**Kick-off: tracked carrier robot with a landing platform**

A university robotics group works with small helicopters and ground vehicles together. It has ordered one tracked ground robot that carries its own petrol generator and a landing platform that levels itself. We build one a year at most, to order. Works cost should stay near €30,000, with no tooling that only this machine would pay for.

**Landing**
- The helicopter weighs 15 kg and may touch down anywhere on the platform at three times its weight (450 N).
- The surface is at least 1.05 m across in every direction. When level it is no higher than 1.1 m, so that one person can lift the helicopter off.
- The robot climbs, turns and stands on slopes of up to 12°. The platform is level within 6 s of stopping there.
- Someone will sit on the edge. 1000 N there must do no lasting harm.

**Moving about**
- At least 0.7 m/s, over grass, gravel and loose stones, with 55 mm of ground clearance.
- It passes a doorway 800 mm wide. One person may spend a few minutes preparing it.
- No longer than 1.4 m, for the lift, and no heavier than 330 kg.

**Power and equipment**
- 230 V, 4 kW from the generator set, which is given: 65 kg, about 590 mm along its crankshaft, 450 mm deep without its tailpipe and 450 mm high, on four M8 points 350 × 160 mm apart. Indoors the robot runs from a 16 A mains socket.
- The customer's controller (441 × 127 mm, 24 V), network camera and wireless access point go on board.
- It works outdoors in dust and showers.

**Safety**
- A bystander at the robot and the operator at a distance can each stop it, to EN ISO 13850. Losing the operator's radio link also stops it. It never restarts by itself.

Processes and suppliers are open.

## Design

**What the brief asks of the machine**

I design for 309 kg: 294 kg of robot and 15 kg of helicopter. Three cases set the sizes.
- *Turning on the spot.* With a friction of 0.7 and 682 mm of track on the ground, the turning moment is 0.7 × 3,031 N × 0.682 m / 4 = 362 N m. At a gauge of 420 mm that is 861 N per track. Rolling drag, taken as a tenth of the weight, makes it about 1,015 N.
- *Landing on a corner.* 450 N acts up to 626 mm from a tilting axis.
- *A person on that corner.* 1000 N acts at the same distance.

**Stacking a platform, a generator and a doorway**

1. **The deck stands over the generator.** Side by side, even the generator's short side gives 1,050 + 450 = 1,500 mm, over the 1.4 m limit. On 30 mm rubber mounts the generator's top is at 780 mm, and the deck's face ends up at 964 mm. The generator lies crosswise, which leaves length for a control bay in front and a switch cabinet behind.

2. **The deck folds.** No one-piece deck of 1,050 mm passes 800 mm, and tipping it on edge would drive it into the generator. So an octagon 1,200 mm across its flats has a middle part 704 mm wide and two wings that hang down for doors. Folded, it is 774 mm wide.

3. **A central gimbal and two actuators level it.** Three actuators alone would need a third drive and a guide against slewing. A steel cross on four 12 mm shoulder screws carries the deck and stops it from turning. It stands on a tripod that straddles the generator.

4. **The gimbal is turned 38°.** With a straight gimbal, the side actuator's foot would end 360 mm from the middle, and the floor ends at 327 mm. Turned, both feet stand in free corners, before and behind the alternator.

**Holding the deck level**

5. **Actuators.** Bought 24 V units give 1,600 N at 15 mm/s. At the end of its travel the front one has a lever of 226 mm:
   - landing: 450 × 626 / 226 = 1,250 N, before friction
   - person: 1,000 × 626 / 226 = 2,770 N, against the 4,000 N that the self-locking screw holds without a brake

   The slower axis has an arm of 319 mm and turns at 2.7°/s, so 12° takes 4.5 s. The range is ±15° on both axes.

6. **Gimbal bearings.** The person, the deck and the pull of both actuators put about 4.7 kN on the pivot. Two sintered bushes share it: 2,350 / (12 × 12) = 16 MPa.

7. **Deck frame and skin.** The frame is S355 box tube, mostly 20 × 20 × 3. The ribs that lead a wing's load inwards are 40 × 20 × 3, and so are the two spars. A person right above a spar, at the front or rear edge, bends it to 1,000 × 510 / 1,820 = 280 MPa; the narrow tube would reach 540, past the steel's 355. Of that person's 600 N m, about half twists the two main ribs and half bends them: (300,000 / 140 + 500) × 183 / 1,820 = 266 MPa, or 275 with the twist. A person on a wing's edge bends the wing's own rib to 1,000 × 173 / 1,820 = 95 MPa, and the narrow tube would sink nearly twice as far. The skins are 3 mm aluminium, 9.6 kg for the octagon; steel would put 28 kg up there.

8. **Wing stays.** Each wing is propped by one 15 mm square bar, 58 mm below its hinges. A person gives 1,000 × 247 / 58 = 4.3 kN in it. The bar ends on a set screw, so a landing never relies on clamping friction, and that screw also sets the wing level. The rear hinge locates the wing; the front one floats 4 mm each way, so the two welded frames need not match.

**Driving and steering on tracks**

9. **One servo drive per track.** In-line gear motors don't fit: two motors take 370 mm and the beams stand 208 mm apart. Each 1 kW motor therefore lies lengthwise on a right-angle 35:1 gearbox. The output is 3.2 × 35 × 0.9 = 101 N m. Turning asks 1,015 N × 95.5 mm = 97 N m. Turning on a 12° slope asks about 127 N m of the 130 N m peak, on an assumed friction. Speed is 3,000 / 35 × 0.6 m = 51 m/min, or 0.86 m/s.

10. **The sprocket shaft has its own bearings.** Two 6205s in a flanged housing keep the track's pull out of the gearbox. One bore in the drive plate centres both units.

11. **Stock rubber tracks, sprung idlers.** The tracks are 160 mm wide. A die spring behind each idler block presses with (51 − 45.3) × 353 = 2.0 kN and gives 9.6 mm more when a stone jams, at 5.4 kN. One axle joins both idlers, because stub axles would pry their blocks in the guides. It sees 5,400 × 91 / 1,534 = 320 MPa, hence 42CrMo4. In return both jack screws must be turned alike. The road wheels have no springs, which walking pace and the cost aim allow.

**Power, stopping and cables**

12. A changeover switch picks generator or mains. A 16 A earth-fault breaker, contactor, drives and supplies sit in a closed sheet-metal cabinet, and no 230 V enters the front bay. The stop button and the radio receiver are in series on a safety relay. It drops the contactor and brakes, and takes torque and enable away. After a stop, a reset button must be pressed and let go before power returns. A small battery keeps control and radio alive if the engine stalls.

13. Motor cables go through a grommet in the floor. The deck's trunk cable is tied to the rear leg and crosses near the gimbal, where the deck moves least. Clips hold the actuator leads up under the frame, away from the silencer.

**Making one**
- Chassis and deck frames: sawn box tube, MIG welded; the threads for floor, skins and clips tapped after welding.
- Plates, floor, cabinet and skins: laser cut, folded where needed. Skirt panels: punched, corners rolled.
- Tripod legs and skirt rails: bent tube.
- Shafts, hubs, housings and sprockets: turned, then milled or drilled where needed. Gimbal cross and idler blocks: milled.
- Idlers: machined from continuous-cast iron bar, so no pattern is needed.
- Road wheels: laser-cut discs welded to turned hubs and into rims of sawn tube, bearing seats bored afterwards. Spun dishes would need a former that only this robot would pay for. The flat discs sit 31 mm out from the wheel's middle, 3 mm clear of the track's guide horns.
- Bought: tracks, motors, gearboxes, actuators, generator, electrics.

**Assembly and service**
1. Weld and ream the deck's forks on the bench, then weld and coat the frames.
2. Lift the gear motors between the drive plates; bolt on the shaft housings; plug in the motors.
3. Fit floor, wired cabinet and generator, then lower the tripod over it.
4. Fit the front bay, stub axles, jack screws, springs, idler blocks and axle; close the idler guides with their shimmed cross member.
5. Slide on sprockets and wheels. Run the jack screws in, lever each track on, and tension until the springs are 45.3 mm long. A track is changed the same way, with no wheel removed.
6. Build the deck and set its wings level; pin it to the gimbal cross, then pin the actuators; lay the cables and close the cabinet.
7. Bolt on the skirt; test both stops, the reset and the wing switches.

**Check against the brief**
- Landing, 450 N: actuator force met, 1,250 of 1,600 N. The stay isn't shown to last: on a wing's edge 450 × 247 / 58 = 1.9 kN bends the inner lever's stud to 1,900 × 5 / 27 = 350 MPa each time, so this too needs the pin described below. A wing's corner sinks about 8 mm by estimate; to be tested.
- Person, 1000 N: missed, because of the stays. Their 4.3 kN goes through the inner lever's point, which may mark its seat and bends the M8 stud to about 4,300 × 5 / 27 = 800 MPa. Before release a pin through post and bar must take over. It needs both walls of the post, where the lever and the bar's stop screw now sit, so a new place for these has to be worked out. So does the pin's fit, as 0.1 mm of play lets the wing's edge sink 0.4 mm. The frame is to be tested. On a wing's corner, by estimate, most of the frame and tripod stays under 210 MPa and the worst place under 300, against 355. Right above one spar, at the front or rear edge, the spar sees 280 MPa and the main ribs about 275.
- Surface: met, 1,200 mm against 1,050. Height: met, 964 mm against 1,100.
- Level on 12° within 6 s: met on a steady slope, as the controller keeps levelling while the robot drives, with ±15° of range and 4.5 s from mid-travel. A full swing from −12° to +12° would take 9 s. Half a turn on the spot asks for that swing in 0.8 s at full speed, so the controller must also hold turns on a slope to 45°/s: the half turn then takes 4 s and leaves about 5 s. Missed on a stop just past a crest, which asks for the full swing at once: the actuators must make its 134 mm in 6 s, so 23 mm/s instead of 15.
- Climbing, turning and standing on 12°: to be tested. By calculation a turn takes 127 of the 130 N m peak; more friction than 0.7 would call for a stronger gearbox. The brakes' hold needs measuring.
- Speed: met, 0.86 m/s against 0.7. Clearance: met, 62 mm against 55, under the idler guides' studs.
- Doorway: met, 774 mm against 800, wings folded and deck level; folding by one person is still to be timed.
- Length: met, 1,225 mm against 1,400. Mass: met, 294 kg by estimate against 330.
- 4 kW at 230 V, and mains: met; the robot's own circuits can take 3.7 kW of it through their 16 A breaker.
- Customer's equipment: met, all in the front bay.
- Dust and showers: missed in the front bay, where the controller's vented modules stand open behind perforated sheet. They need a sealed case, which isn't in the model yet; the rest is to be tested.
- Stopping: to be tested. The stop button's white box must become yellow for EN ISO 13850.
- Restart: missed after a stall or a mains cut. The battery holds the contactor closed, so the drives and the deck's actuators get power back with the supply, without a reset. A relay that watches the 230 V must open the safety relay's circuit.
- Cost: not costed; the parts list must be priced before release. Sawn tube, laser-cut sheet, machined bar, stock tracks and unsprung road wheels serve it.

Weak spots:
- A jammed stone puts 5.4 × 90.5 / 55 = 8.9 kN on the outer shaft bearing, above its static rating of 7.8 kN. A 6305, rated 11.6 kN, must replace it, in a larger housing.
- The actuator feet stand on 4 mm floor between its supports, and its give needs measuring.
- Each wing has one stay, at the rear, so its front corner is softer.
- With a wing folded, the deck may tilt only 10°, or the wing nears the tripod.
- The model doesn't have the stays' pins yet.

design.py (build123d, millimetres) builds the pieces and their assembly, and ends with product, the parts list, where each made piece names the folder of its shop programs. Its other words: bodies: what moves as one, the first standing still; joins: how the copies of a body hold; joints: a tree, each at 0 in the pose drawn; stops: copies that meet at the end of a range; loops: pins that close a linkage; couples: gears, screws, belts and cables; rolls: how it runs on the floor; cables: drawn only; order: each copy with the way it comes from, and how far; show: about six seconds of the product at work; along: threaded on before the wire is fixed; carries: the load of its use; yearly: how many are made in a year; spec: the ratings, loads, sizes and flows of such a product; drives: what moves each axis; tools: tool points with their payload; unit: two parts of one bought reducer or screw. Part 1 of 6:

FILE: design.py
"""Tracked generator robot with a self-levelling landing deck. Millimetres and degrees; the front is -y."""
import math

from build123d import *


SIDES = (-1, 1)  # left, right
X, Y, Z = Vector(1, 0, 0), Vector(0, 1, 0), Vector(0, 0, 1)
LOW = (Align.CENTER, Align.CENTER, Align.MIN)
CLEAR = {3: 3.4, 4: 4.5, 5: 5.5, 6: 6.6, 8: 9, 10: 11}  # clearance holes, ISO 273 medium
LEAD = 0.5  # lead-in chamfer
VENT = 4  # vent of a tube that is welded shut

# ---- Tracks and wheels
GAUGE = 420
TRACK_W, TRACK_PITCH, TRACK_LINKS = 160, 60, 33  # rubber track 160 x 60 x 33
TREAD_H, CARCASS, CORD = 12, 22, 10.5  # the cords lie CORD under the face that the wheels run on
TRACK_EDGE = (16, 9)  # bevel of that face: across, deep
TRACK_HOLE = (26, 32)
HORN_X, HORN_H = (15, 28), 26
IDLER_D, ROAD_D = 180, 160
IDLER_Y, ROAD_YS = -328, (-132, 124)
IDLER_Z, ROAD_Z = TREAD_H + CARCASS + IDLER_D / 2, TREAD_H + CARCASS + ROAD_D / 2
TEETH, ROOT_D, TIP_D, TOOTH_W = 10, 170, 204, 20
SPROCKET_Y, SPROCKET_Z = 354, TREAD_H + CARCASS + ROOT_D / 2  # it stands on the track like the other wheels
TOOTH_FOOT, TOOTH_TIP, ROOT_R, TIP_R = 26, 12, 6.5, 4
RIM_W, SPROCKET_RING_D = 26, 154
SPROCKET_HUB_D, SPROCKET_HUB = 50, (-22, 26)
NIPPLE_D, NIPPLE_Z, NIPPLE_WAY = 6, 19, X.rotate(Axis.Z, -52)  # grease for the hub's bore
SPROCKET_WINDOW, SPROCKET_REBATE = (3, 31, 66, 24), (3, 27, 70, 10)  # spokes, inner and outer radius, width of a spoke
IDLER_WINDOW, IDLER_REBATE = (4, 37, 72, 28), (4, 33, 76, 10)
REBATE_DEEP, WINDOW_R = 7, 6.5
IDLER_HUB_D, HUB_D, HUB_COLLAR_D, HUB_COLLAR, HUB_HALF = 62, 58, 62, 31, 38  # the collar holds the road wheel's discs clear of the guide horns
WHEEL_BEARING = (20, 47, 14)  # 6204
SEAT, HUB_BORE = 12, 41  # the bearings begin SEAT from the wheel's middle
ROAD_RIM = (ROAD_D - 10, ROAD_D, 22)  # bore, outside, length; sawn from tube 160 x 5
ROAD_DISC = (HUB_D + 0.2, ROAD_RIM[0] - 0.2, 4)  # bore, outside, thickness; it lies in the rim's inner end
CAP_L, CAP_TOP, CAP_PRESS, CAP_D = 16, 3, 0.08, 51  # its head stands clear of the hub, to be levered off
BEARING_PRESS, JOURNAL_PRESS = 0.02, 0.01  # the ring that turns is pressed: N7 in the wheels, k5 on the sprocket shaft
JOURNAL_PLAY, SHAFT_PLAY, KEY_PLAY = 0.015, 0.03, 0.06  # all else slides on by hand: g6 journals in the wheel bearings, f7 shaft ends and D10 keyways in sprocket and gearbox
AXLE_D, AXLE_SEAT, AXLE_TAP = 25, 25.1, (8, 20, 25)  # thread, its depth, the drill's depth
AXLE_SHOULDER = GAUGE / 2 - SEAT - WHEEL_BEARING[2]
AXLE_END = GAUGE / 2 + SEAT + WHEEL_BEARING[2] - 0.5
STUB_PLAY, STUB_COLLAR, STUB_TAP, STUB_WASHER = 0.05, (32, 8), (10, 24, 30), (36, 5)  # each road wheel has a stub axle of its own
WHEEL_SPACER_D, SHAFT_SPACER_D, SPACER_PLAY = 27, 32, 0.2

# ---- Chassis, a weldment of box sections (width, height, wall)
BEAM, BEAM_X, BEAM_Y = (30, 80, 3), 119, (-195, 280)
BEAM_Z = IDLER_Z
BEAM_TOP, BEAM_IN = BEAM_Z + BEAM[1] / 2, BEAM_X - BEAM[0] / 2
BEAM_END = (26, 74, 12)
BOSS_D, BOSS_L, BOSS_HOLE = 42, 56, 42.2
CHANNEL_T, CHANNEL_IN, CHANNEL_H, CHANNEL_Y = 3, 30.4, 17, (-397, -160)
WEB_T, WEB_H, WEB_Y, WEB_WINDOWS, WEB_WINDOW_H = 4, 70, (-370, CHANNEL_Y[1]), ((-356, -280), (-266, -201)), 44  # two webs make each pair of channels one girder
SLEEVE, SLEEVE_Y = (20, 20, 3), -382
SHIM = (10.5, 22, 2)  # the sleeves go in with this much room, and a shim picked to fit fills it
CROSS_MEMBER, CROSS_MEMBER_Z = (20, 40, 2), 119
BLOCK, BLOCK_EDGE = (50, 79.4, 28.4), 3  # idler block: long, high, wide; its side play lets one idler give alone
JACK_D, JACK_L, SET_D, STUD_BOLT_L = 12, 65, 8, 120
RECOIL, RECOIL_FREE, RECOIL_RATE = (16, 32, 45.3), 51, 353  # a die spring behind each block (bore, outside, fitted length; N/mm) presses with 2 kN and gives 9.6 more
RECOIL_POCKET = (32.4, 5)  # its seat in the block
SEAT_T, SEAT_SPIGOT, SEAT_RECESS, SEAT_BORE = 5, (15.8, 10), (21.2, 2), 11  # the spring's seat on the jack screw's head
RAIL, RAIL_X, RAIL_L = (40, 30, 3), 113, 1040
FLOOR_Z, FLOOR_T = 300, 4
RAIL_Z, RAIL_LOW = FLOOR_Z - FLOOR_T - RAIL[1] / 2, FLOOR_Z - FLOOR_T - RAIL[1]
TIE_L, TIE_Y, STRAP_Y = 2 * RAIL_X - RAIL[0], 480, 430
OUTRIGGER_YS = (-STRAP_Y, 20, STRAP_Y)  # clear of the end wheels
TAB, TAB_T, RAIL_TAB_YS, OUTRIGGER_TAB_X = 30, 8, (-420, -250, 200, 400), 287  # tapped tabs for the floor
POST, POST_X, POST_YS = (20, 40, 2), 115, (-130, 30)
BEAM_TIES = ((0, 108), (424, 140))  # y, z
PLATE_T, PLATE_Y, PLATE_LOW, PLATE_CORNER = 8, (230, 442), SPROCKET_Z - 54, 24  # drive plate

# ---- Track drive
PILOT_D, DRIVE_PCD, DRIVE_SCREW = 62, 85, 8
SHAFT_BEARING = (25, 52, 15)  # 6205
HOUSING_X, HOUSING_L, HOUSING_D, HOUSING_BORE = BEAM_IN + PLATE_T, 70, 66, 46
FLANGE_D, FLANGE_T, SPIGOT = 100, 10, 4
SHAFT_D, COLLAR_D, SHAFT_TAP = 25, 31, (10, 24, 30)
SHAFT_X = (16, GAUGE / 2 + SPROCKET_HUB[1] - 0.5)
GROOVE_D, GROOVE_W = 23.9, 1.3  # DIN 471, 25 x 1.2
KEY, KEY_DEEP, KEYWAY_TO, KEY_X = (8, 7, 40), 4, 15.8, 211.5  # DIN 6885 A; two in each sprocket
GEARBOX_KEY_L, KEYWAY_W = 70, KEY[0] + KEY_PLAY
HOUSING_PLAY, BEARING_FLOAT = 0.01, 0.3  # the standing rings slide in H7 seats, and have this play between the shoulders
GEARBOX_HALF, GEAR_OFFSET, GEAR_FACE, RATIO = 46, 50, 80, 35
GEARBOX_X = BEAM_IN - GEARBOX_HALF
MOTOR_W, MOTOR_PILOT, MOTOR_PCD, MOTOR_SHAFT, MOTOR_L = 80, 70, 90, 19, 185  # 80 mm servo flange
MOTOR_SOCKETS, MOTOR_SOCKET_AT, MOTOR_SOCKET_D, MOTOR_PLUG_L = (-13, 13), (60, 130), 17, 40  # angled M17 sockets for power and feedback: x; y and z of the mouth

# ---- Floor and skirt
FLOOR_HALF, FLOOR_LIP, FLOOR_DEEP = (327, 540), (265, 480), 42  # outside; half length of the end and side flanges
FLOOR_GROMMET, GROMMET_HOLE = (0, 290), 44
FLOOR_GLANDS, GLAND_D, GLAND_HOLE, GLAND_CABLE = ((40, 440), (72, 440)), 16, 16.2, 7  # under the cabinet
EARTH_STUDS = ((-56, 420), (-60, 260))  # in the cabinet, and for the generator
CLIP_EAR, CLIP_T, CLIP_WALL, LOOM_D = 7, 3, 2, 18  # cable clips: from the cable to the screw, the ear's and the loop's thickness; the largest holds several cables
CLIP_X, CLIP_YS, FEED_D, COMMAND_D = 308, (-270, -90, 130, 340), 7, 10  # the front bay's feed and the controller's cable are clipped along the floor, inside the skirt
SKIRT_HALF, SKIRT_R, SKIRT_ZS, SKIRT_GAP = (347.5, 600), 100, (233, 403), 3
TUBE_D, TUBE_WALL, LEG_WALL = 25, 2, 4
UPRIGHT_D, UPRIGHT_X, UPRIGHT_L = 20, 17, 152
MESH_T, MESH_HOLE, MESH_PITCH, MESH_ROWS = 1.5, 6, 9, 15
MESH_COLUMNS = (28, 20, 64)  # in the end, the corner and half the side
MESH_H = SKIRT_ZS[1] - SKIRT_ZS[0] - TUBE_D
MESH_END = SKIRT_HALF[0] - SKIRT_R - UPRIGHT_X - UPRIGHT_D / 2
MESH_SIDE, MESH_MARGIN = SKIRT_HALF[1] - SKIRT_R, 1  # two panels butt in the middle of each side
STRAP_W, STRAP_T, STRAP_OVER = 100, 5, 9  # it joins both rails
STRAP_X = SKIRT_HALF[0] - TUBE_D / 2 - STRAP_T
NOSE_TAB_X, NOSE_TAB_W, NOSE_TAB_COPE = 22, 36, 5
STOP_AT, STOP_BOX, STOP_SCREWS = (-280, 542), (68, 50), ((18, -22), (-18, 12))
STOP_PLATE_T, STOP_PLATE_R, STOP_PLATE_IN = 3, 104, 10

# ---- Generator
CRANK = Vector(0, 15, 475)
CYLINDER_X, CYLINDER_LEAN = -95, 25
MOUNT_D, MOUNT_H, MOUNT_XS, MOUNT_YS = 40, 30, (-175, 175), (-60, 100)

# ---- Tripod, gimbal and actuators
GIMBAL_TURN = 38
U = Vector(math.cos(math.radians(GIMBAL_TURN)), -math.sin(math.radians(GIMBAL_TURN)), 0)  # lower axis
V = Z.cross(U)  # upper axis, with the deck level
PIVOT = Vector(0, 0, 855)
TILT, TILT_LOWER, TILT_UPPER = 15, 3.2, -5.6
HOOP_Z, HOOP_R, HOOP_OVER, COPE_SHORT = 809, 80, 58, 4
RIGHT_LEG_R, REAR_LEG_R, LEG_LANDS, LEG_STOCK = 200, 175, 285, 15
LEFT_LEG_AT, LEFT_LEG_JOINS = Vector(-284, -165, 0), 85
LEFT_RUN = U * LEFT_LEG_JOINS - LEFT_LEG_AT
FOOT_T, FOOT_EDGE, FOOT_SCREW = 6, 12, 6
LEFT_FOOT, ACTUATOR_FOOT, ACTUATOR_FOOT_R = (70, 100, 46, 76), (110, 90, 86, 52), 305  # long, wide, and the same between the screws
FOOT_TOP = FLOOR_Z + FOOT_T
PIN_R, PIN_Z, PIN_D = 328, 344, 10
LUG_T, LUG_GAP, LUG_BASE, LUG_R, LUG_LEAD = 5, 20, 32, 12, 1
CROSS_W, CROSS_H, CROSS_CORNER, CROSS_SEAT, CROSS_THREAD, CROSS_LEAD = 64, 28, 12, 6, 18, 1.5
BUSH, BUSH_FLANGE, BUSH_PRESS = (12, 18, 12), (24, 3), 0.04  # sold oversize for an H7 bore
CHEEK_T, CHEEK_R, CHEEK_W, CHEEK_H = 10, 16, 70, 45
CHEEK_IN = CROSS_W / 2 + BUSH_FLANGE[1] + 0.4
PIVOT_LUG_W, PIVOT_LUG_DIP = 46, 5
YOKE_T, YOKE_SCREWS = 6, (44, 40)
BALL_D, EYE_D, EYE_W, STUD_L, SHANK = 19, 28, 9, 48, 24  # rod end M10; SHANK: from the ball to the actuator
ACT_HOUSING_D, ACT_TUBE_D, ACT_FLANGE_D, ACT_ROD_D = 76, 60, 68, 22
ACT_TOP, ACT_BAND, ACT_TUBE, ACT_END = 41, 141, 153, 470  # down from the upper ball
ACT_ROD_L, ACT_NUT_L, ACT_STROKE, ACT_LEAD = 300, 36, 200, 4
ACT_LIMITS, ACT_STOP_T = ((529, 656), (491, 675)), 6  # stop rings end the front and the rear one's stroke at these lengths between the balls, 1 past what the deck uses
ACT_FORCE, ACT_SPEED, ACT_HOLDS = 1600, 15, 4000  # a landing on a wing's corner asks 1300 N, and a person who sits there 2800 N of the standing screw

# ---- Deck, as it stands when level
DECK_Z, DECK_HALF, SKIN_T, RIM_H = 964, 600, 3, 23
SEAM_X, SEAM_GAP = 353, 2
SKIN_FLAT = DECK_HALF - 2 * SKIN_T  # to where the rim's bend begins
SKIN_SIDE = SKIN_FLAT * math.tan(math.radians(22.5))
FRAME, WIDE = (20, 20, 3), (40, 20, 3)  # the wide section lies flat and leads a wing's load to the pedestal; the spars have it for someone who sits right above one
FRAME_TOP = DECK_Z - SKIN_T
FRAME_Z, FRAME_LOW = FRAME_TOP - FRAME[1] / 2, FRAME_TOP - FRAME[1]
SPAR_X, SPAR_L, SPAR_SCREWS = 233, 1170, (-560, -200, 200, 560)
SEAM_OFF, SEAM_L, SEAM_SCREWS = 12, 926, (-440, 0, 440)
EDGE_X, EDGE_L, EDGE_SCREWS = 583, 484, (-220, 220)
RIB_YS, STUB_YS = (-575, -330, 330, 575), (-420, -180, 180, 420)
RIB_L, STUB_L, WING_RIB_L = 2 * SPAR_X - WIDE[0], SEAM_X - SEAM_OFF - SPAR_X - (FRAME[0] + WIDE[0]) / 2, EDGE_X - SEAM_X - SEAM_OFF - FRAME[0]
SKIN_SCREW, SKIN_SINK = 3, 6.8  # countersunk M3
GUSSET_T, GUSSET, GUSSET_YS = 5, (95, 80), (-130, 280)
EYE_Z = 930  # the pins, and the tools for them, pass under the frame
FRONT_EYE, REAR_EYE = U * 232 + Z * EYE_Z, Vector(168, 274, EYE_Z)
PEDESTAL, PEDESTAL_BASE, PEDESTAL_TOP_W = (100, 100, 3), (110, 8), 120
MAIN_Y = (PEDESTAL[0] + WIDE[0]) / 2  # the two main ribs are welded to the pedestal's walls
PEDESTAL_Z = PIVOT.Z + CHEEK_H + YOKE_T
PEDESTAL_L = FRAME_TOP - GUSSET_T - PEDESTAL_Z - PEDESTAL_BASE[1]
HINGE_Y, HINGE_DROP, HINGE_R, HINGE_FOOT = 215, 11, 10, (4, 22)  # beside the wing's ribs
HINGE_PIN, HINGE_HOLE, DECK_HINGE_T, WING_HINGE_T = 10, 10.3, 10, 8
HINGE_SHOULDER, FLOAT_SHOULDER = 20, 16  # the rear hinge locates and brakes the wing; the front one floats 4 each way, for welded frames
HINGE_WASHER, DISC_T, DISCS = (10.2, 20, 1.5), 1.1, 7  # disc springs of the washers' size in series: 10.85 free, 7.7 solid, 1220 N as fitted
HINGE_STACK = HINGE_SHOULDER - WING_HINGE_T - 2 * HINGE_WASHER[2]
HINGE_Z = FRAME_LOW - HINGE_DROP
STAY_Y, STAY_Z, STAY_POST, STAY_POST_L, STAY_BAR, STAY_WINDOW = 180, 872, (30, 30, 4), 82, 15, 15.4
WING_POST_X = 412
DECK_POST_X = SEAM_X - (STAY_POST_L - HINGE_DROP) - STAY_POST[0] / 2  # the folded wing's post stands against this one
STAY_NOTCH, STAY_NOTCH_TOP, STAY_NOTCH_R = 21, 15, 6  # only the deck's post guides the bar: the wing's takes it with 3 to spare each way
STAY_TAIL, STAY_REACH, STAY_NOSE = 10, 6, 2  # the bar ends STAY_REACH past the middle of the wing's post, against the screw that sets the wing level
STAY_SPAN, STAY_SET_L, STAY_NUT_H = WING_POST_X + STAY_REACH - DECK_POST_X, 25, 4
STAY_L, STAY_TRAVEL = STAY_SPAN + STAY_POST[0] / 2 + STAY_TAIL, STAY_SPAN - STAY_POST[0] / 2 + 1
STAY_GROOVE, STAY_SCREW = (7, 5), 6  # wide, deep; a screw in the deck's post rides in it and stops the bar both ways
STAY_SEAT = 3  # the inner lever's point locks the bar in a cone seat this deep; the outer one clamps it against a backing screw
SWITCH_Y, SWITCH_D, SWITCH_L, SWITCH_PITCH, SWITCH_LEAD = 140, 8, 40, 1, 4  # an inductive switch in each seam tube sees its wing's, 2 away, while the wing is up
LEVER_L, LEVER_D, LEVER_STUD, WELD_NUT = 63, 8, 20, (14, 6.5)  # DIN 929 M8: across flats, high
BOX_X, BOX_W, BOX_HALF, BOX_H, BOX_T, BOX_EAR, BOX_Y, BOX_SCREWS = -109, 102, 68, 57, 2, 90, 83, (-16, 16)
BOX_SOCKETS, BOX_SOCKET_Z, BOX_SOCKET_D, BOX_HOLE, BOX_PLUG_L = (-31, 0, 31), 27, 20, 20.2, 46  # deck cable, rear and front actuator
SWITCH_SOCKETS, SWITCH_SOCKET_Z, SWITCH_HOLE, SWITCH_PLUG_L = (-15.5, 15.5), 43, 8.2, 28  # left and right wing switch
BOX_SEAM = 0.5  # between two walls; filled with sealant
TRUNK_D, TIE_ZS, TOP_TIE_R = 10, (520, 690), 88  # the deck cable is tied to the rear leg as far as the gimbal, where the deck moves least
LEAD_D, LOOM_Y = 6, STAY_Y + 12  # leads of the actuators and the stop box; the line of the loom's screws
DECK_CLIPS = {  # they hold every cable up under the frame, clear of the silencer: size, screw, and the way from it to the cable
    "left switch": (SWITCH_LEAD, (-SPAR_X, 149), -Y), "right switch": (SWITCH_LEAD, (SPAR_X, 149), -Y),
    "front lead": (LEAD_D, (SPAR_X, -200), -X), "front hank": (2 * LEAD_D, (116, -MAIN_Y), -Y), "front run": (LEAD_D, (76, MAIN_Y), -X),
    "rear lead": (LEAD_D, (SPAR_X, 235), -Y), "trunk": (TRUNK_D, (116, MAIN_Y), -X),
    "loom start": (LEAD_D + SWITCH_LEAD, (140, LOOM_Y), -Y), "loom middle": (LOOM_D, (24, LOOM_Y), -Y), "loom end": (LOOM_D, (-36, LOOM_Y), -Y)}
BOARD, BOARD_Y, BOARD_SCREWS, STANDOFF = (84, 64, 1.6), -26, (74, 54), 8
TILT_SENSOR, TILT_SENSOR_Y, TILT_SENSOR_SCREWS = (44, 36, 16), 34, (-28, 28)

# ---- Electrics
RACK_AT, RACK, RACK_SCREWS = Vector(-26, -195, 389), (441, 127, 18), ((-205, 58), (170, 58), (-205, -58), (170, -58))
MODULE_H, MODULE_DEEP = 104, 92
BLUE_SLOTS = (-167, -121, -97, -73, -48)  # left edges of the modules
PROCESSOR_X, PROCESSOR_W, MODULE_W = -219, 48, 22
SLOT_SCREWS = (-133, *(211 - 24.5 * k for k in range(10)))  # above the slots that hold no module
BLACK_SLOTS = ((-143, 20), (-20, 20), (90, 22), (136, 22), (182, 22))
STAND_T, STAND_CORNER = 4, 5
RACK_STAND_X, RACK_STAND_H, RACK_STAND_FOOT, RACK_STAND_BOLTS = (-245, 160), 154, 40, (-215, -40, 60)
CAMERA_AT, CAMERA_Z, CAMERA, CAMERA_BOLTS = (36, -296), 462, (100, 46, 124), (-28, 28)
JUNCTION_AT, JUNCTION, JUNCTION_GLAND = (-85, -470), (280, 56, 52), (15, 24)  # the front bay's 24 V distribution box; its gland: x on the box, height
CONVERTERS, CONVERTER, CONVERTER_SCREWS = (-88, -24), (56, 64), ((-17, -18), (17, 18))  # x on the box; width, height
RECEIVER_AT, RECEIVER, RECEIVER_AERIAL = (-215, 240), (120, 80, 50), (-46, 26, 150)  # of the radio stop that the operator carries
RADIO_AT, RADIO, AERIAL = (195, -395), (150, 110, 34), (60, -46, 208)
EAR = 9  # from a bought case to the screw in its lug
RESISTOR, RESISTOR_X, RESISTOR_Y = (240, 60, 30), 45, -14  # one for each drive, under the floor, which cools them

# ---- Switch cabinet: the drive panel is its front and side walls, and the floor tray its bottom
PANEL_Y, PANEL_BACK, PANEL_HALF, PANEL_H, PANEL_T = 358, 496, 230, 330, 3
PANEL_IN = PANEL_Y + PANEL_T
JAMB_T, JAMB_W, DOOR_T, DOOR_GAP, DOOR_LOW, DOOR_SCREWS = 4, 20, 2, 2, 12, (438, (30, 170, 308))  # screws: across, and up from the floor
ROOF_T, ROOF_OVER = 2, 8
CABINET_FOOT, CABINET_FOOT_X = (30, 36), 200
DRIVE, DRIVE_XS, DRIVE_Z = (68, 170, 130), (68, 140), 490  # servo drives
BATTERY, BATTERY_AT, BATTERY_LUGS = (100, 124, 112), (-20, 410), (-30, 30)
DIN, DIN_L, DIN_SCREWS = (35, 7.5, 1), 140, (-55, 55)  # top hat rail EN 60715
DIN_X, DIN_ZS = -145, (555, 395)  # upper, lower
DIN_MODULES = {  # rail, x, width, height, depth
    "Contactor": (0, -184.5, 45, 78, 72), "Safety relay": (0, -150.5, 23, 96, 76), "Terminal block": (0, -114, 50, 60, 58),
    "Actuator supply": (1, -177, 60, 124, 112), "Logic supply": (1, -117, 44, 124, 112)}
END_CLAMP, END_CLAMPS = (8, 44, 36), ((0, -211), (0, -85), (1, -211), (1, -143), (1, -91))  # rail, x
WALL_FLANGE, ENTRY_PITCH, ENTRY_WAYS, ENTRY_D = 4, 14, 6, 10
WALL_DEVICES = {  # in the side walls, worked from outside: places (side, y, z), flange, cut-out (round, or wide and high), and between the screws
    "Breaker": ([(1, 398, 560)], (58, 110), (38, 86), (0, 98)),
    "Changeover switch": ([(1, 462, 560)], (48, 48), 34, (36, 36)),
    "Mains inlet": ([(1, 440, 465)], (70, 70), 46, (56, 56)),
    "Filter fan": ([(1, 414, 362)], (88, 88), 76, (72, 72)),
    "Outlet filter": ([(-1, 414, 574)], (88, 88), 76, (72, 72)),
    "Isolator": ([(-1, 464, 487)], (48, 48), 34, (36, 36)),
    "Cable entry": ([(s, 478, 360) for s in SIDES], (24, 110), (14, 84), (0, 98))}
RESET_AT, RESET_D, RESET_HOLE, RESET_L, RESET_BEZEL, RESET_TRAVEL = (-1, 420, 487), 22, 22.3, 45, 11, 4  # IEC 60947-5-1 push button
HANK_AT, HANK_R = (412, 400), 46  # the stop cable's spare length, which lets the skirt come off, is coiled and clipped to the left wall


def corners(w, h):
    """The four corners of a w x h pattern about the origin."""
    return [(i * w / 2, j * h / 2) for i in SIDES for j in SIDES]


def on_circle(d, count, first=45):
    return [(d / 2 * math.cos(a), d / 2 * math.sin(a)) for a in (math.radians(first + 360 * k / count) for k in range(count))]


def foot_holes(foot):
    return corners(*foot[2:])


def clip_reach(d):
    """From the screw of a clip to the middle of its loop."""
    return d / 2 + CLIP_EAR


# Screws in the floor tray, as (x, y)
TAB_OFF = (RAIL[0] + TAB) / 2
FLOOR_SCREWS = [(s * (RAIL_X - TAB_OFF), y) for s in SIDES for y in RAIL_TAB_YS] + [(s * OUTRIGGER_TAB_X, OUTRIGGER_YS[1] + TAB_OFF) for s in SIDES]
SKIRT_SCREWS = [(s * x, t * y) for s in SIDES for t in SIDES for x, y in ((OUTRIGGER_TAB_X, STRAP_Y - TAB_OFF), (OUTRIGGER_TAB_X, STRAP_Y + TAB_OFF), (NOSE_TAB_X, TIE_Y + TAB_OFF))]
MOUNTS = [(x, y) for x in MOUNT_XS for y in MOUNT_YS]
FEET = [(LEFT_LEG_AT, X, LEFT_FOOT), (U * ACTUATOR_FOOT_R, U, ACTUATOR_FOOT), (V * ACTUATOR_FOOT_R, V, ACTUATOR_FOOT)]
FOOT_BOLTS = [tuple(at + way * a + Z.cross(way) * b)[:2] for at, way, foot in FEET for a, b in foot_holes(foot)]
CABINET_BOLTS = [(k * CABINET_FOOT_X, PANEL_Y - CABINET_FOOT[1] / 2) for k in (-1, 0, 1)] + [(s * CABINET_FOOT_X, PANEL_BACK + JAMB_T + CABINET_FOOT[1] / 2) for s in SIDES]
STAND_BOLTS = [(x, RACK_AT.Y + RACK_STAND_FOOT - FOOT_EDGE) for x in RACK_STAND_BOLTS]
RESISTOR_BOLTS = [(s * RESISTOR_X, RESISTOR_Y + t * (RESISTOR[0] / 2 + EAR)) for s in SIDES for t in SIDES]
CLIP_BOLTS = [(CLIP_X - clip_reach(LOOM_D), y) for y in CLIP_YS]
CASE_BOLTS = ([(CAMERA_AT[0] + x, CAMERA_AT[1]) for x in CAMERA_BOLTS] + [(RADIO_AT[0], RADIO_AT[1] + s * (RADIO[1] / 2 + EAR)) for s in SIDES]
              + [(x + s * (case[0] / 2 + EAR), y) for (x, y), case in ((JUNCTION_AT, JUNCTION), (RECEIVER_AT, RECEIVER)) for s in SIDES])
# Screws in the drive panel, as (x, z)
DRIVE_BOLTS = [(x, DRIVE_Z + s * (DRIVE[1] / 2 + EAR)) for x in DRIVE_XS for s in SIDES] + [(BATTERY_AT[0] + x, BATTERY_AT[1] + s * (BATTERY[1] / 2 + EAR)) for x in BATTERY_LUGS for s in SIDES]
DIN_BOLTS = [(DIN_X + x, z) for z in DIN_ZS for x in DIN_SCREWS]
DOOR_BOLTS = [(s * DOOR_SCREWS[0] / 2, z) for s in SIDES for z in DOOR_SCREWS[1]]
# Cut-outs and screws in its side walls, as (side, y, z)
WALL_CUTS = [(spot, cut) for spots, _, cut, _ in WALL_DEVICES.values() for spot in spots] + [(RESET_AT, RESET_HOLE)]
WALL_BOLTS = [(side, y + a, z + b) for spots, _, _, screws in WALL_DEVICES.values() for side, y, z in spots for a, b in sorted(set(corners(*screws)))]
HANK_BOLTS = [(-1, HANK_AT[0], HANK_AT[1] + s * (HANK_R - clip_reach(2 * LEAD_D))) for s in SIDES]
WALL_TAPS = WALL_BOLTS + HANK_BOLTS
# Screws in the deck's skins, as (x, y)
DECK_SKIN_SCREWS = [(s * SPAR_X, y) for s in SIDES for y in SPAR_SCREWS] + [(s * (SEAM_X - SEAM_OFF), y) for s in SIDES for y in SEAM_SCREWS]
WING_SKIN_SCREWS = [(SEAM_X + SEAM_OFF, y) for y in SEAM_SCREWS] + [(EDGE_X, y) for y in EDGE_SCREWS]


# ---- Features that many pieces share

def peg(d, start, way, length, mode=Mode.ADD):
    """A cylinder from start along way."""
    with Locations(Plane(Vector(start), z_dir=way)):
        Cylinder(d / 2, length, align=LOW, mode=mode)


def bore(d, start, way, length):
    peg(d, start, way, length, Mode.SUBTRACT)


def holes(d, spots, top, deep):
    """Upright holes from the height top down."""
    with Locations(*[(x, y, top - deep) for x, y in spots]):
        Cylinder(d / 2, deep, align=LOW, mode=Mode.SUBTRACT)


def block(xs, ys, zs, r=0, mode=Mode.ADD):
    """A box between limits, with its edges rounded."""
    with BuildPart() as box:
        with Locations((sum(xs) / 2, sum(ys) / 2, sum(zs) / 2)):
            Box(abs(xs[1] - xs[0]), abs(ys[1] - ys[0]), abs(zs[1] - zs[0]))
        if r:
            fillet(box.edges(), r)
    add(box.part, mode=mode)


def half_section(profile):
    """The sketch of a turned piece from its (radius, z) corners."""
    with BuildSketch(Plane.XZ) as sketch:
        with BuildLine():
            Polyline(*profile, close=True)
        make_face()
    return sketch.sketch


def box_section(w, h, wall):
    """The section of a box tube that lies along x."""
    with BuildSketch(Plane.YZ) as sketch:
        RectangleRounded(w, h, wall)
        Rectangle(w - 2 * wall, h - 2 * wall, mode=Mode.SUBTRACT)
    return sketch.sketch


def tube_section(plane, d, wall=TUBE_WALL):
    with BuildSketch(plane) as sketch:
        Circle(d / 2)
        Circle(d / 2 - wall, mode=Mode.SUBTRACT)
    return sketch.sketch


def flange(a, b, t, height, way=1):
    """Folds an edge up (way 1) or down (-1) from the line a to b of a sheet that lies from z = 0 to t, left of that line. The inner radius is t; height is taken outside."""
    a, b = Vector(*a), Vector(*b)
    along = (b - a).normalized()
    with BuildSketch(Plane(a + Z * (t / 2 + way * 1.5 * t), x_dir=along.cross(Z), z_dir=along * -way)) as sketch:
        Circle(2 * t)
        Circle(t, mode=Mode.SUBTRACT)
        Rectangle(2 * t, 2 * t, align=(Align.MIN, Align.MAX), mode=Mode.INTERSECT)
        with Locations((t, 0)):
            Rectangle(t, height - 2 * t, align=(Align.MIN, Align.MIN))
    extrude(sketch.sketch, (b - a).length, dir=along)


def eye_outline(r, left, right):
    """A lug: round about the origin, with straight flanks down to the corners left and right of its base."""
    def touch(corner, side):
        corner = Vector(*corner)
        angle = math.atan2(corner.Y, corner.X) + side * math.acos(r / corner.length)
        return (r * math.cos(angle), r * math.sin(angle))
    with BuildSketch() as sketch:
        Circle(r)
        Polygon(left, right, touch(right, 1), touch(left, -1), align=None)
    return sketch.sketch


def sectors(spokes, inner, outer, spoke_w, r=WINDOW_R):
    """The openings between a wheel's spokes; the first spoke points along x."""
    with BuildSketch() as sketch:
        Circle(outer)
        Circle(inner, mode=Mode.SUBTRACT)
        with PolarLocations(0, spokes):
            Rectangle(2 * outer, spoke_w, align=(Align.MIN, Align.CENTER), mode=Mode.SUBTRACT)
        fillet([v for v in sketch.vertices() if abs(v.Y) > 1], r)
    return sketch.sketch


# ---- Chassis

BEAM_L = BEAM_Y[1] - BEAM_Y[0]
BEAM_BOSSES = [(y - sum(BEAM_Y) / 2, ROAD_Z - BEAM_Z) for y in ROAD_YS]
POST_L, BEAM_TIE_L, CROSS_MEMBER_L = RAIL_LOW - BEAM_TOP, 2 * BEAM_IN, 2 * BEAM_X - SLEEVE[0]
CHANNEL_L, SLEEVE_L = CHANNEL_Y[1] - CHANNEL_Y[0], BEAM[1] - SHIM[2]


def make_track_beam():
    with BuildPart() as beam:
        extrude(box_section(*BEAM), BEAM_L / 2, both=True)
        for x, z in BEAM_BOSSES:
            bore(BOSS_HOLE, (x, -BEAM[0] / 2, z), Y, BEAM[0])
    return beam.part


def make_beam_end():
    with BuildPart() as end:
        with BuildSketch():
            RectangleRounded(BEAM_END[0], BEAM_END[1], 2)
            Circle(JACK_D / 2, mode=Mode.SUBTRACT)  # M12 for the jack screw; at the rear it vents the beam
        extrude(amount=BEAM_END[2])
    return end.part


def sleeve_profile(bore_d, d, length, spare=0):
    """spare: what is left on the bore's wall to be finished later."""
    r, rim, lead = bore_d / 2 - spare, bore_d / 2 + LEAD, LEAD + spare
    return [(rim, 0), (d / 2 - LEAD, 0), (d / 2, LEAD), (d / 2, length - LEAD), (d / 2 - LEAD, length), (rim, length), (r, length - lead), (r, lead)]


def make_axle_boss():
    with BuildPart() as boss:
        revolve(half_section(sleeve_profile(AXLE_D, BOSS_D, BOSS_L)))
    return boss.part


def make_take_up_channel():
    flat = CHANNEL_IN / 2 - CHANNEL_T
    with BuildPart() as channel:
        block((0, CHANNEL_L), (-flat, flat), (0, CHANNEL_T))
        flange((0, -flat), (CHANNEL_L, -flat), CHANNEL_T, CHANNEL_H)
        flange((CHANNEL_L, flat), (0, flat), CHANNEL_T, CHANNEL_H)
        holes(CLEAR[10], [(SLEEVE_Y - CHANNEL_Y[0], 0)], CHANNEL_T, CHANNEL_T)
    return channel.part


def make_take_up_web():
    """x runs to the rear; the axle passes through one window, and the spanner for the jack screw through the other."""
    with BuildPart() as web:
        with BuildSketch():
            with Locations((sum(WEB_Y) / 2, 0)):
                RectangleRounded(WEB_Y[1] - WEB_Y[0], WEB_H, 3)
            for front, rear in WEB_WINDOWS:
                with Locations(((front + rear) / 2, 0)):
                    RectangleRounded(rear - front, WEB_WINDOW_H, 10, mode=Mode.SUBTRACT)
        extrude(amount=WEB_T)
    return web.part


def make_drive_plate():
    """About the sprocket's axis: x to the rear, y up. It sits on the beam's rear end."""
    front, rear, step = PLATE_Y[0] - SPROCKET_Y, PLATE_Y[1] - SPROCKET_Y, BEAM_Y[1] + BEAM_END[2] - SPROCKET_Y
    low, seat, top = PLATE_LOW - SPROCKET_Z, BEAM_TOP - SPROCKET_Z, RAIL_LOW - SPROCKET_Z
    with BuildPart() as plate:
        with BuildSketch():
            Polygon((step, low), (rear - PLATE_CORNER, low), (rear, low + PLATE_CORNER), (rear, top), (front, top), (front, seat), (step, seat), align=None)
        extrude(amount=PLATE_T)
        holes(PILOT_D, [(0, 0)], PLATE_T, PLATE_T)
        holes(CLEAR[DRIVE_SCREW], on_circle(DRIVE_PCD, 4), PLATE_T, PLATE_T)
    return plate.part


def make_post():
    with BuildPart() as post:
        extrude(box_section(*POST), POST_L / 2, both=True)
        holes(VENT, [(0, 0)], POST[1] / 2, POST[2])
    return post.part


def make_beam_tie():
    with BuildPart() as tie:
        extrude(box_section(*RAIL), BEAM_TIE_L / 2, both=True)
        holes(VENT, [(0, 0)], RAIL[1] / 2, RAIL[2])
    return tie.part


def make_floor_rail():
    with BuildPart() as rail:
        extrude(box_section(*RAIL), RAIL_L / 2, both=True)
    return rail.part


def make_floor_tab():
    with BuildPart() as tab:
        Box(TAB, TAB, TAB_T, align=LOW)
        holes(FOOT_SCREW, [(0, 0)], TAB_T, TAB_T)
    return tab.part


def make_outrigger():
    """Also the tie between the floor rails."""
    with BuildPart() as outrigger:
        extrude(box_section(*RAIL), TIE_L / 2, both=True)
        holes(VENT, [(0, 0)], RAIL[1] / 2, RAIL[2])
    return outrigger.part


def make_cross_member():
    with BuildPart() as member:
        extrude(box_section(*CROSS_MEMBER), CROSS_MEMBER_L / 2, both=True)
        holes(VENT, [(0, 0)], CROSS_MEMBER[1] / 2, CROSS_MEMBER[2])
    return member.part


def make_bolt_sleeve():
    with BuildPart() as sleeve:
        extrude(box_section(*SLEEVE), SLEEVE_L / 2, both=True)
    return sleeve.part


def make_idler_block():
    """Slides along x in the take-up channels; the axle runs along z."""
    with BuildPart() as slider:
        Box(*BLOCK)
        chamfer(slider.edges().filter_by(Axis.X), BLOCK_EDGE)
        bore(AXLE_SEAT, (0, 0, -BLOCK[2] / 2), Z, BLOCK[2])
        chamfer(slider.edges().filter_by(GeomType.CIRCLE), LEAD)
        bore(SET_D, (0, 0, 0), -X, BLOCK[0])
        bore(RECOIL_POCKET[0], (BLOCK[0] / 2, 0, 0), -X, RECOIL_POCKET[1])
    return slider.part


SEAT_TOP = SEAT_T + SEAT_SPIGOT[1]
SEAT_PROFILE = [(SEAT_RECESS[0] / 2 + LEAD, 0), (RECOIL[1] / 2 - LEAD, 0), (RECOIL[1] / 2, LEAD), (RECOIL[1] / 2, SEAT_T), (SEAT_SPIGOT[0] / 2, SEAT_T), (SEAT_SPIGOT[0] / 2, SEAT_TOP - 1),
                (SEAT_SPIGOT[0] / 2 - 1, SEAT_TOP), (SEAT_BORE / 2, SEAT_TOP), (SEAT_BORE / 2, SEAT_RECESS[1]), (SEAT_RECESS[0] / 2, SEAT_RECESS[1]), (SEAT_RECESS[0] / 2, LEAD)]


def make_spring_seat():
    """The jack screw's head turns in its recess, and its spigot stands in the spring."""
    with BuildPart() as seat:
        revolve(half_section(SEAT_PROFILE))
    return seat.part


TRAY_HOLES = [(CLEAR[FOOT_SCREW], [*FLOOR_SCREWS, *SKIRT_SCREWS, *FOOT_BOLTS, *CABINET_BOLTS, *EARTH_STUDS]), (CLEAR[8], MOUNTS), (GLAND_HOLE, FLOOR_GLANDS), (GROMMET_HOLE, [FLOOR_GROMMET])]
TRAY_TAPS = STAND_BOLTS + CASE_BOLTS + CLIP_BOLTS + RESISTOR_BOLTS


def make_floor_tray():
    (x, y), (end, side) = (half - 2 * FLOOR_T for half in FLOOR_HALF), FLOOR_LIP
    outline = [(-end, -y), (end, -y), (x, -side), (x, side), (end, y), (-end, y), (-x, side), (-x, -side)]
    with BuildPart() as tray:
        with BuildSketch():
            Polygon(*outline, align=None)
        extrude(amount=FLOOR_T)
        for a, b in zip(outline[::2], outline[1::2]):
            flange(a, b, FLOOR_T, FLOOR_DEEP, -1)
        for d, spots in (*TRAY_HOLES, (4, TRAY_TAPS)):
            holes(d, spots, FLOOR_T, FLOOR_T)
    return tray.part


# ---- Wheels, each about its axle, z outward from the track's middle

def tapped_end(z, way, tap):
    """Profile corners of a tapped hole in a shaft's end at z, from the axis out to its mouth; way is the side that the end faces."""
    d, threaded, drilled = tap
    core = {8: 6.8, 10: 8.5}[d] / 2
    return [(0, z - way * (drilled + 0.6 * core)), (core, z - way * drilled), (core, z - way * threaded), (d / 2, z - way * threaded), (d / 2, z)]


JOURNAL = (WHEEL_BEARING[0] - JOURNAL_PLAY) / 2


def axle_end(spare=0):
    """spare: what is left on the journal to be ground."""
    r = JOURNAL + spare
    return tapped_end(AXLE_END, 1, AXLE_TAP) + [(JOURNAL - 1, AXLE_END), (r, AXLE_END - 1 - spare), (r, AXLE_SHOULDER), (AXLE_D / 2 - LEAD, AXLE_SHOULDER), (AXLE_D / 2, AXLE_SHOULDER - LEAD)]


def axle_profile(spare=0):
    return axle_end(spare) + [(r, -z) for r, z in reversed(axle_end(spare))]


def make_axle():
    with BuildPart() as axle:
        revolve(half_section(axle_profile()))
    return axle.part


STUB_X, STUB_SHOULDER, STUB_SHANK = BEAM_IN + 1, BEAM_IN + BOSS_L, (AXLE_D - STUB_PLAY) / 2


def stub_profile(spare=0):
    return axle_end(spare) + [(AXLE_D / 2, STUB_SHOULDER + STUB_COLLAR[1]), (STUB_COLLAR[0] / 2, STUB_SHOULDER + STUB_COLLAR[1]), (STUB_COLLAR[0] / 2, STUB_SHOULDER),
                              (STUB_SHANK, STUB_SHOULDER), (STUB_SHANK, STUB_X + 1), (STUB_SHANK - 1, STUB_X)] + tapped_end(STUB_X, -1, STUB_TAP)[::-1]


def make_stub_axle():
    """z counts from the robot's middle; a bolt draws the collar against the boss."""
    with BuildPart() as axle:
        revolve(half_section(stub_profile()))
    return axle.part


def make_stub_washer():
    return make_ring(CLEAR[STUB_TAP[0]], *STUB_WASHER)


def both_ways(half):
    """A closed profile from its upper half, which runs from the outside in."""
    return [(r, -z) for r, z in reversed(half)] + half


HUB_SEAT = (WHEEL_BEARING[1] - BEARING_PRESS) / 2


def hub_inside(spare=0):
    return [(HUB_SEAT + 1, HUB_HALF), (HUB_SEAT - spare, HUB_HALF - 1 - spare), (HUB_SEAT - spare, SEAT), (HUB_BORE / 2, SEAT)]


def hub_profile(spare=0):
    return both_ways([(HUB_COLLAR_D / 2, HUB_COLLAR), (HUB_D / 2, HUB_COLLAR), (HUB_D / 2, HUB_HALF - 1), (HUB_D / 2 - 1, HUB_HALF)] + hub_inside(spare))


IDLER_PROFILE = both_ways([(IDLER_D / 2, RIM_W / 2 - 2), (IDLER_D / 2 - 2, RIM_W / 2), (IDLER_HUB_D / 2, RIM_W / 2), (IDLER_HUB_D / 2, HUB_HALF - 2), (IDLER_HUB_D / 2 - 2, HUB_HALF)] + hub_inside())
SPROCKET_PROFILE = [
    (SHAFT_D / 2 + 1, SPROCKET_HUB[0]), (SPROCKET_HUB_D / 2 - 1, SPROCKET_HUB[0]), (SPROCKET_HUB_D / 2, SPROCKET_HUB[0] + 1), (SPROCKET_HUB_D / 2, -RIM_W / 2),
    (SPROCKET_RING_D / 2 - 1, -RIM_W / 2), (SPROCKET_RING_D / 2 + 2, -TOOTH_W / 2), (TIP_D / 2, -TOOTH_W / 2), (TIP_D / 2, TOOTH_W / 2), (SPROCKET_RING_D / 2 + 2, TOOTH_W / 2),
    (SPROCKET_RING_D / 2 - 1, RIM_W / 2), (SPROCKET_HUB_D / 2, RIM_W / 2), (SPROCKET_HUB_D / 2, SPROCKET_HUB[1] - 3), (SPROCKET_HUB_D / 2 - 3, SPROCKET_HUB[1]),
    (SHAFT_D / 2 + 1, SPROCKET_HUB[1]), (SHAFT_D / 2, SPROCKET_HUB[1] - 1), (SHAFT_D / 2, SPROCKET_HUB[0] + 1)]


def make_road_wheel_hub():
    with BuildPart() as hub:
        revolve(half_section(hub_profile()))
    return hub.part


def make_road_wheel_disc():
    return make_ring(*ROAD_DISC)


def make_road_wheel_rim():
    return make_ring(*ROAD_RIM)


def cut_spokes(window, rebate):
    """Windows through a wheel's web, and a rebate round each on both sides that leaves a rib on every spoke."""
    extrude(sectors(*window), RIM_W, both=True, mode=Mode.SUBTRACT)
    for side in SIDES:
        extrude(Pos(0, 0, side * (RIM_W / 2 - REBATE_DEEP)) * sectors(*rebate), REBATE_DEEP, dir=Z * side, mode=Mode.SUBTRACT)


def make_idler():
    with BuildPart() as idler:
        revolve(half_section(IDLER_PROFILE))
        cut_spokes(IDLER_WINDOW, IDLER_REBATE)
    return idler.part


def tooth_outline():
    """The teeth enter the holes between the track's cores, and the root circle carries the cores."""
    foot, tip = ROOT_D / 2 - 2, TIP_D / 2 - 0.5
    with BuildSketch() as sketch:
        Circle(ROOT_D / 2)
        with PolarLocations(0, TEETH):
            Polygon((foot, -TOOTH_FOOT / 2), (tip, -TOOTH_TIP / 2), (tip, TOOTH_TIP / 2), (foot, TOOTH_FOOT / 2), align=None)
        fillet([v for v in sketch.vertices() if Vector(v).length > tip], TIP_R)
        fillet([v for v in sketch.vertices() if Vector(v).length < ROOT_D / 2 + 0.1], ROOT_R)
    return sketch.sketch

def make_sprocket():
    with BuildPart() as sprocket:
        revolve(half_section(SPROCKET_PROFILE))
        extrude(tooth_outline(), SPROCKET_HUB_D, both=True, mode=Mode.INTERSECT)
        cut_spokes(SPROCKET_WINDOW, SPROCKET_REBATE)
        block((-KEYWAY_TO, KEYWAY_TO), (-KEYWAY_W / 2, KEYWAY_W / 2), SPROCKET_HUB, mode=Mode.SUBTRACT)
        bore(NIPPLE_D, Z * NIPPLE_Z, NIPPLE_WAY, SPROCKET_HUB_D / 2)
    return sprocket.part


WHEEL_SPACER_PROFILE = sleeve_profile(WHEEL_BEARING[0] + SPACER_PLAY, WHEEL_SPACER_D, 2 * SEAT)
SHAFT_SPACER_PROFILE = sleeve_profile(SHAFT_D + SPACER_PLAY, SHAFT_SPACER_D, HOUSING_L - 2 * SHAFT_BEARING[2])
CAP_R = HUB_SEAT + CAP_PRESS / 2
CAP_PROFILE = [(HUB_BORE / 2, 0), (CAP_R - 1, 0), (CAP_R, 1), (CAP_R, CAP_L - CAP_TOP), (CAP_D / 2, CAP_L - CAP_TOP), (CAP_D / 2, CAP_L - 1.5), (CAP_D / 2 - 1.5, CAP_L),
               (0, CAP_L), (0, CAP_L - CAP_TOP), (HUB_BORE / 2, CAP_L - CAP_TOP)]


def make_wheel_spacer():
    with BuildPart() as spacer:
        revolve(half_section(WHEEL_SPACER_PROFILE))
    return spacer.part


def make_shaft_spacer():
    with BuildPart() as spacer:
        revolve(half_section(SHAFT_SPACER_PROFILE))
    return spacer.part


def make_hub_cap():
    with BuildPart() as cap:
        revolve(half_section(CAP_PROFILE))
    return cap.part


# ---- Track drive

COLLAR_X = (HOUSING_X + HOUSING_L, GAUGE / 2 + SPROCKET_HUB[0])
SHAFT_SEAT, SHAFT_END = (SHAFT_D + JOURNAL_PRESS) / 2, (SHAFT_D - SHAFT_PLAY) / 2
SHAFT_OUTSIDE = [(SHAFT_END - 1, SHAFT_X[0]), (SHAFT_END, SHAFT_X[0] + 1), (SHAFT_END, HOUSING_X - GROOVE_W), (SHAFT_SEAT, HOUSING_X), (SHAFT_SEAT, COLLAR_X[0]), (COLLAR_D / 2, COLLAR_X[0]),
                 (COLLAR_D / 2, COLLAR_X[1]), (SHAFT_END, COLLAR_X[1]), (SHAFT_END, SHAFT_X[1] - 1), (SHAFT_END - 1, SHAFT_X[1])]
HOUSING_SEAT, HOUSING_PILOT = (SHAFT_BEARING[1] + HOUSING_PLAY) / 2, (PILOT_D - 0.05) / 2
HOUSING_SHOULDER = SHAFT_BEARING[2] + BEARING_FLOAT
HOUSING_PROFILE = [
    (HOUSING_SEAT + 1, -SPIGOT), (HOUSING_PILOT - LEAD, -SPIGOT), (HOUSING_PILOT, LEAD - SPIGOT), (HOUSING_PILOT, 0), (FLANGE_D / 2, 0), (FLANGE_D / 2, FLANGE_T - LEAD),
    (FLANGE_D / 2 - LEAD, FLANGE_T), (HOUSING_D / 2, FLANGE_T), (HOUSING_D / 2, HOUSING_L - 1), (HOUSING_D / 2 - 1, HOUSING_L), (HOUSING_SEAT + 1, HOUSING_L), (HOUSING_SEAT, HOUSING_L - 1),
    (HOUSING_SEAT, HOUSING_L - SHAFT_BEARING[2]), (HOUSING_BORE / 2, HOUSING_L - SHAFT_BEARING[2]), (HOUSING_BORE / 2, HOUSING_SHOULDER), (HOUSING_SEAT, HOUSING_SHOULDER), (HOUSING_SEAT, 1 - SPIGOT)]


def make_sprocket_shaft():
    """z counts from the robot's middle."""
    with BuildPart() as shaft:
        revolve(half_section([(0, SHAFT_X[0])] + SHAFT_OUTSIDE + tapped_end(SHAFT_X[1], 1, SHAFT_TAP)[::-1]))
        groove = HOUSING_X - GROOVE_W
        revolve(half_section([(GROOVE_D / 2, groove), (SHAFT_D, groove), (SHAFT_D, HOUSING_X), (GROOVE_D / 2, HOUSING_X)]), mode=Mode.SUBTRACT)
        for side, x, length in ((1, GEARBOX_X, GEARBOX_KEY_L), (1, KEY_X, KEY[2]), (-1, KEY_X, KEY[2])):
            with BuildSketch(Plane((side * (SHAFT_D / 2 - KEY_DEEP), 0, x), x_dir=Z, z_dir=X * side)):
                SlotOverall(length, KEY[0])
            extrude(amount=KEY_DEEP, mode=Mode.SUBTRACT)
    return shaft.part


def make_bearing_housing():
    with BuildPart() as housing:
        revolve(half_section(HOUSING_PROFILE))
        holes(CLEAR[DRIVE_SCREW], on_circle(DRIVE_PCD, 4), FLANGE_T, FLANGE_T)
    return housing.part


# ---- Skirt: the right half; the left one is the same, turned round

def make_skirt_rail():
    x, y = SKIRT_HALF
    with BuildPart() as rail:
        with BuildLine() as path:
            FilletPolyline((SKIRT_GAP, -y), (x, -y), (x, y), (SKIRT_GAP, y), radius=SKIRT_R)
        sweep(tube_section(Plane((SKIRT_GAP, -y, 0), z_dir=X), TUBE_D), path.wire())
    return rail.part


def make_skirt_upright():
    """Lies along x, coped at both ends for the rails."""
    with BuildPart() as upright:
        extrude(tube_section(Plane.YZ, UPRIGHT_D), UPRIGHT_L / 2, both=True)
        holes(TUBE_D, [(s * (SKIRT_ZS[1] - SKIRT_ZS[0]) / 2, 0) for s in SIDES], UPRIGHT_D / 2, UPRIGHT_D)
    return upright.part


def mesh_holes(length, columns, skip=()):
    """Staggered holes (along, up) in one stretch of the skirt's panel."""
    return [(length * (i + 0.5) / columns, MESH_PITCH * (j - (MESH_ROWS - 1) / 2 + (i % 2 - 0.5) / 2)) for i in range(columns) if i not in skip for j in range(MESH_ROWS)]


def mesh_flat(start, along, length, spots):
    """A flat stretch of the panel, from start along a direction."""
    plane = Plane(Vector(*start), x_dir=along, z_dir=along.cross(Z)).offset(-MESH_T / 2)
    rim = Wire.make_polygon([(0, -MESH_H / 2), (length, -MESH_H / 2), (length, MESH_H / 2), (0, MESH_H / 2)])
    return Solid.extrude(plane * Face(rim, [Wire.make_circle(MESH_HOLE / 2, Plane((x, z, 0))) for x, z in spots]), plane.z_dir * MESH_T)


def mesh_corner():
    """A rolled corner about the origin, from x round to y."""
    with BuildPart() as corner:
        with BuildSketch(Plane.XZ):
            with Locations((SKIRT_R, 0)):
                Rectangle(MESH_T, MESH_H)
        revolve(revolution_arc=90)
        with Locations(*[Rot(0, 0, angle) * Pos(SKIRT_R, 0, z) * Rot(0, 90, 0) for angle, z in mesh_holes(90, MESH_COLUMNS[1])]):
            Cylinder(MESH_HOLE / 2, 3 * MESH_T, mode=Mode.SUBTRACT)
    return corner.solid()


def make_skirt_panel():
    """The front right one; the rear one is the same, upside down."""
    x, y = SKIRT_HALF
    stretches = [mesh_flat((x - SKIRT_R - MESH_END, -y), X, MESH_END, mesh_holes(MESH_END, MESH_COLUMNS[0], [0])), Pos(x - SKIRT_R, -MESH_SIDE) * Rot(0, 0, -90) * mesh_corner(),
                 mesh_flat((x, -MESH_SIDE), Y, MESH_SIDE, mesh_holes(MESH_SIDE - MESH_MARGIN, MESH_COLUMNS[2]))]
    with BuildPart() as panel:
        add(stretches[0].fuse(*stretches[1:], glue=True), clean=False)
    return panel.part


def make_skirt_strap():
    with BuildPart() as strap:
        with BuildSketch():
            RectangleRounded(STRAP_W, SKIRT_ZS[1] - SKIRT_ZS[0] + 2 * STRAP_OVER, 5)
        extrude(amount=STRAP_T)
    return strap.part


SKIRT_TAB_HOLES = [(0, s * TAB_OFF) for s in SIDES]


def make_skirt_tab():
    """Stands out from a strap and lies on the floor tray, over an outrigger."""
    with BuildPart() as tab:
        block((-TAB / 2, STRAP_X - OUTRIGGER_TAB_X), (-STRAP_W / 2, STRAP_W / 2), (0, TAB_T))
        holes(CLEAR[FOOT_SCREW], SKIRT_TAB_HOLES, TAB_T, TAB_T)
    return tab.part


def make_nose_tab():
    """From an upright, at y = reach, to the floor tray over a tie."""
    reach = SKIRT_HALF[1] - TIE_Y - TAB_OFF
    with BuildPart() as tab:
        block((-NOSE_TAB_W / 2, NOSE_TAB_W / 2), (-FOOT_EDGE, reach - NOSE_TAB_COPE), (0, TAB_T))
        holes(UPRIGHT_D, [(UPRIGHT_X - NOSE_TAB_X, reach)], TAB_T, TAB_T)
        holes(CLEAR[FOOT_SCREW], [(0, 0)], TAB_T, TAB_T)
    return tab.part


REAR_LEFT = Vector(SKIRT_R - SKIRT_HALF[0], SKIRT_HALF[1] - SKIRT_R)  # centre of that corner of the skirt
STOP_PLATE_HOLES = [(STOP_AT[0] + x - REAR_LEFT.X, STOP_AT[1] + y - REAR_LEFT.Y) for x, y in STOP_SCREWS]
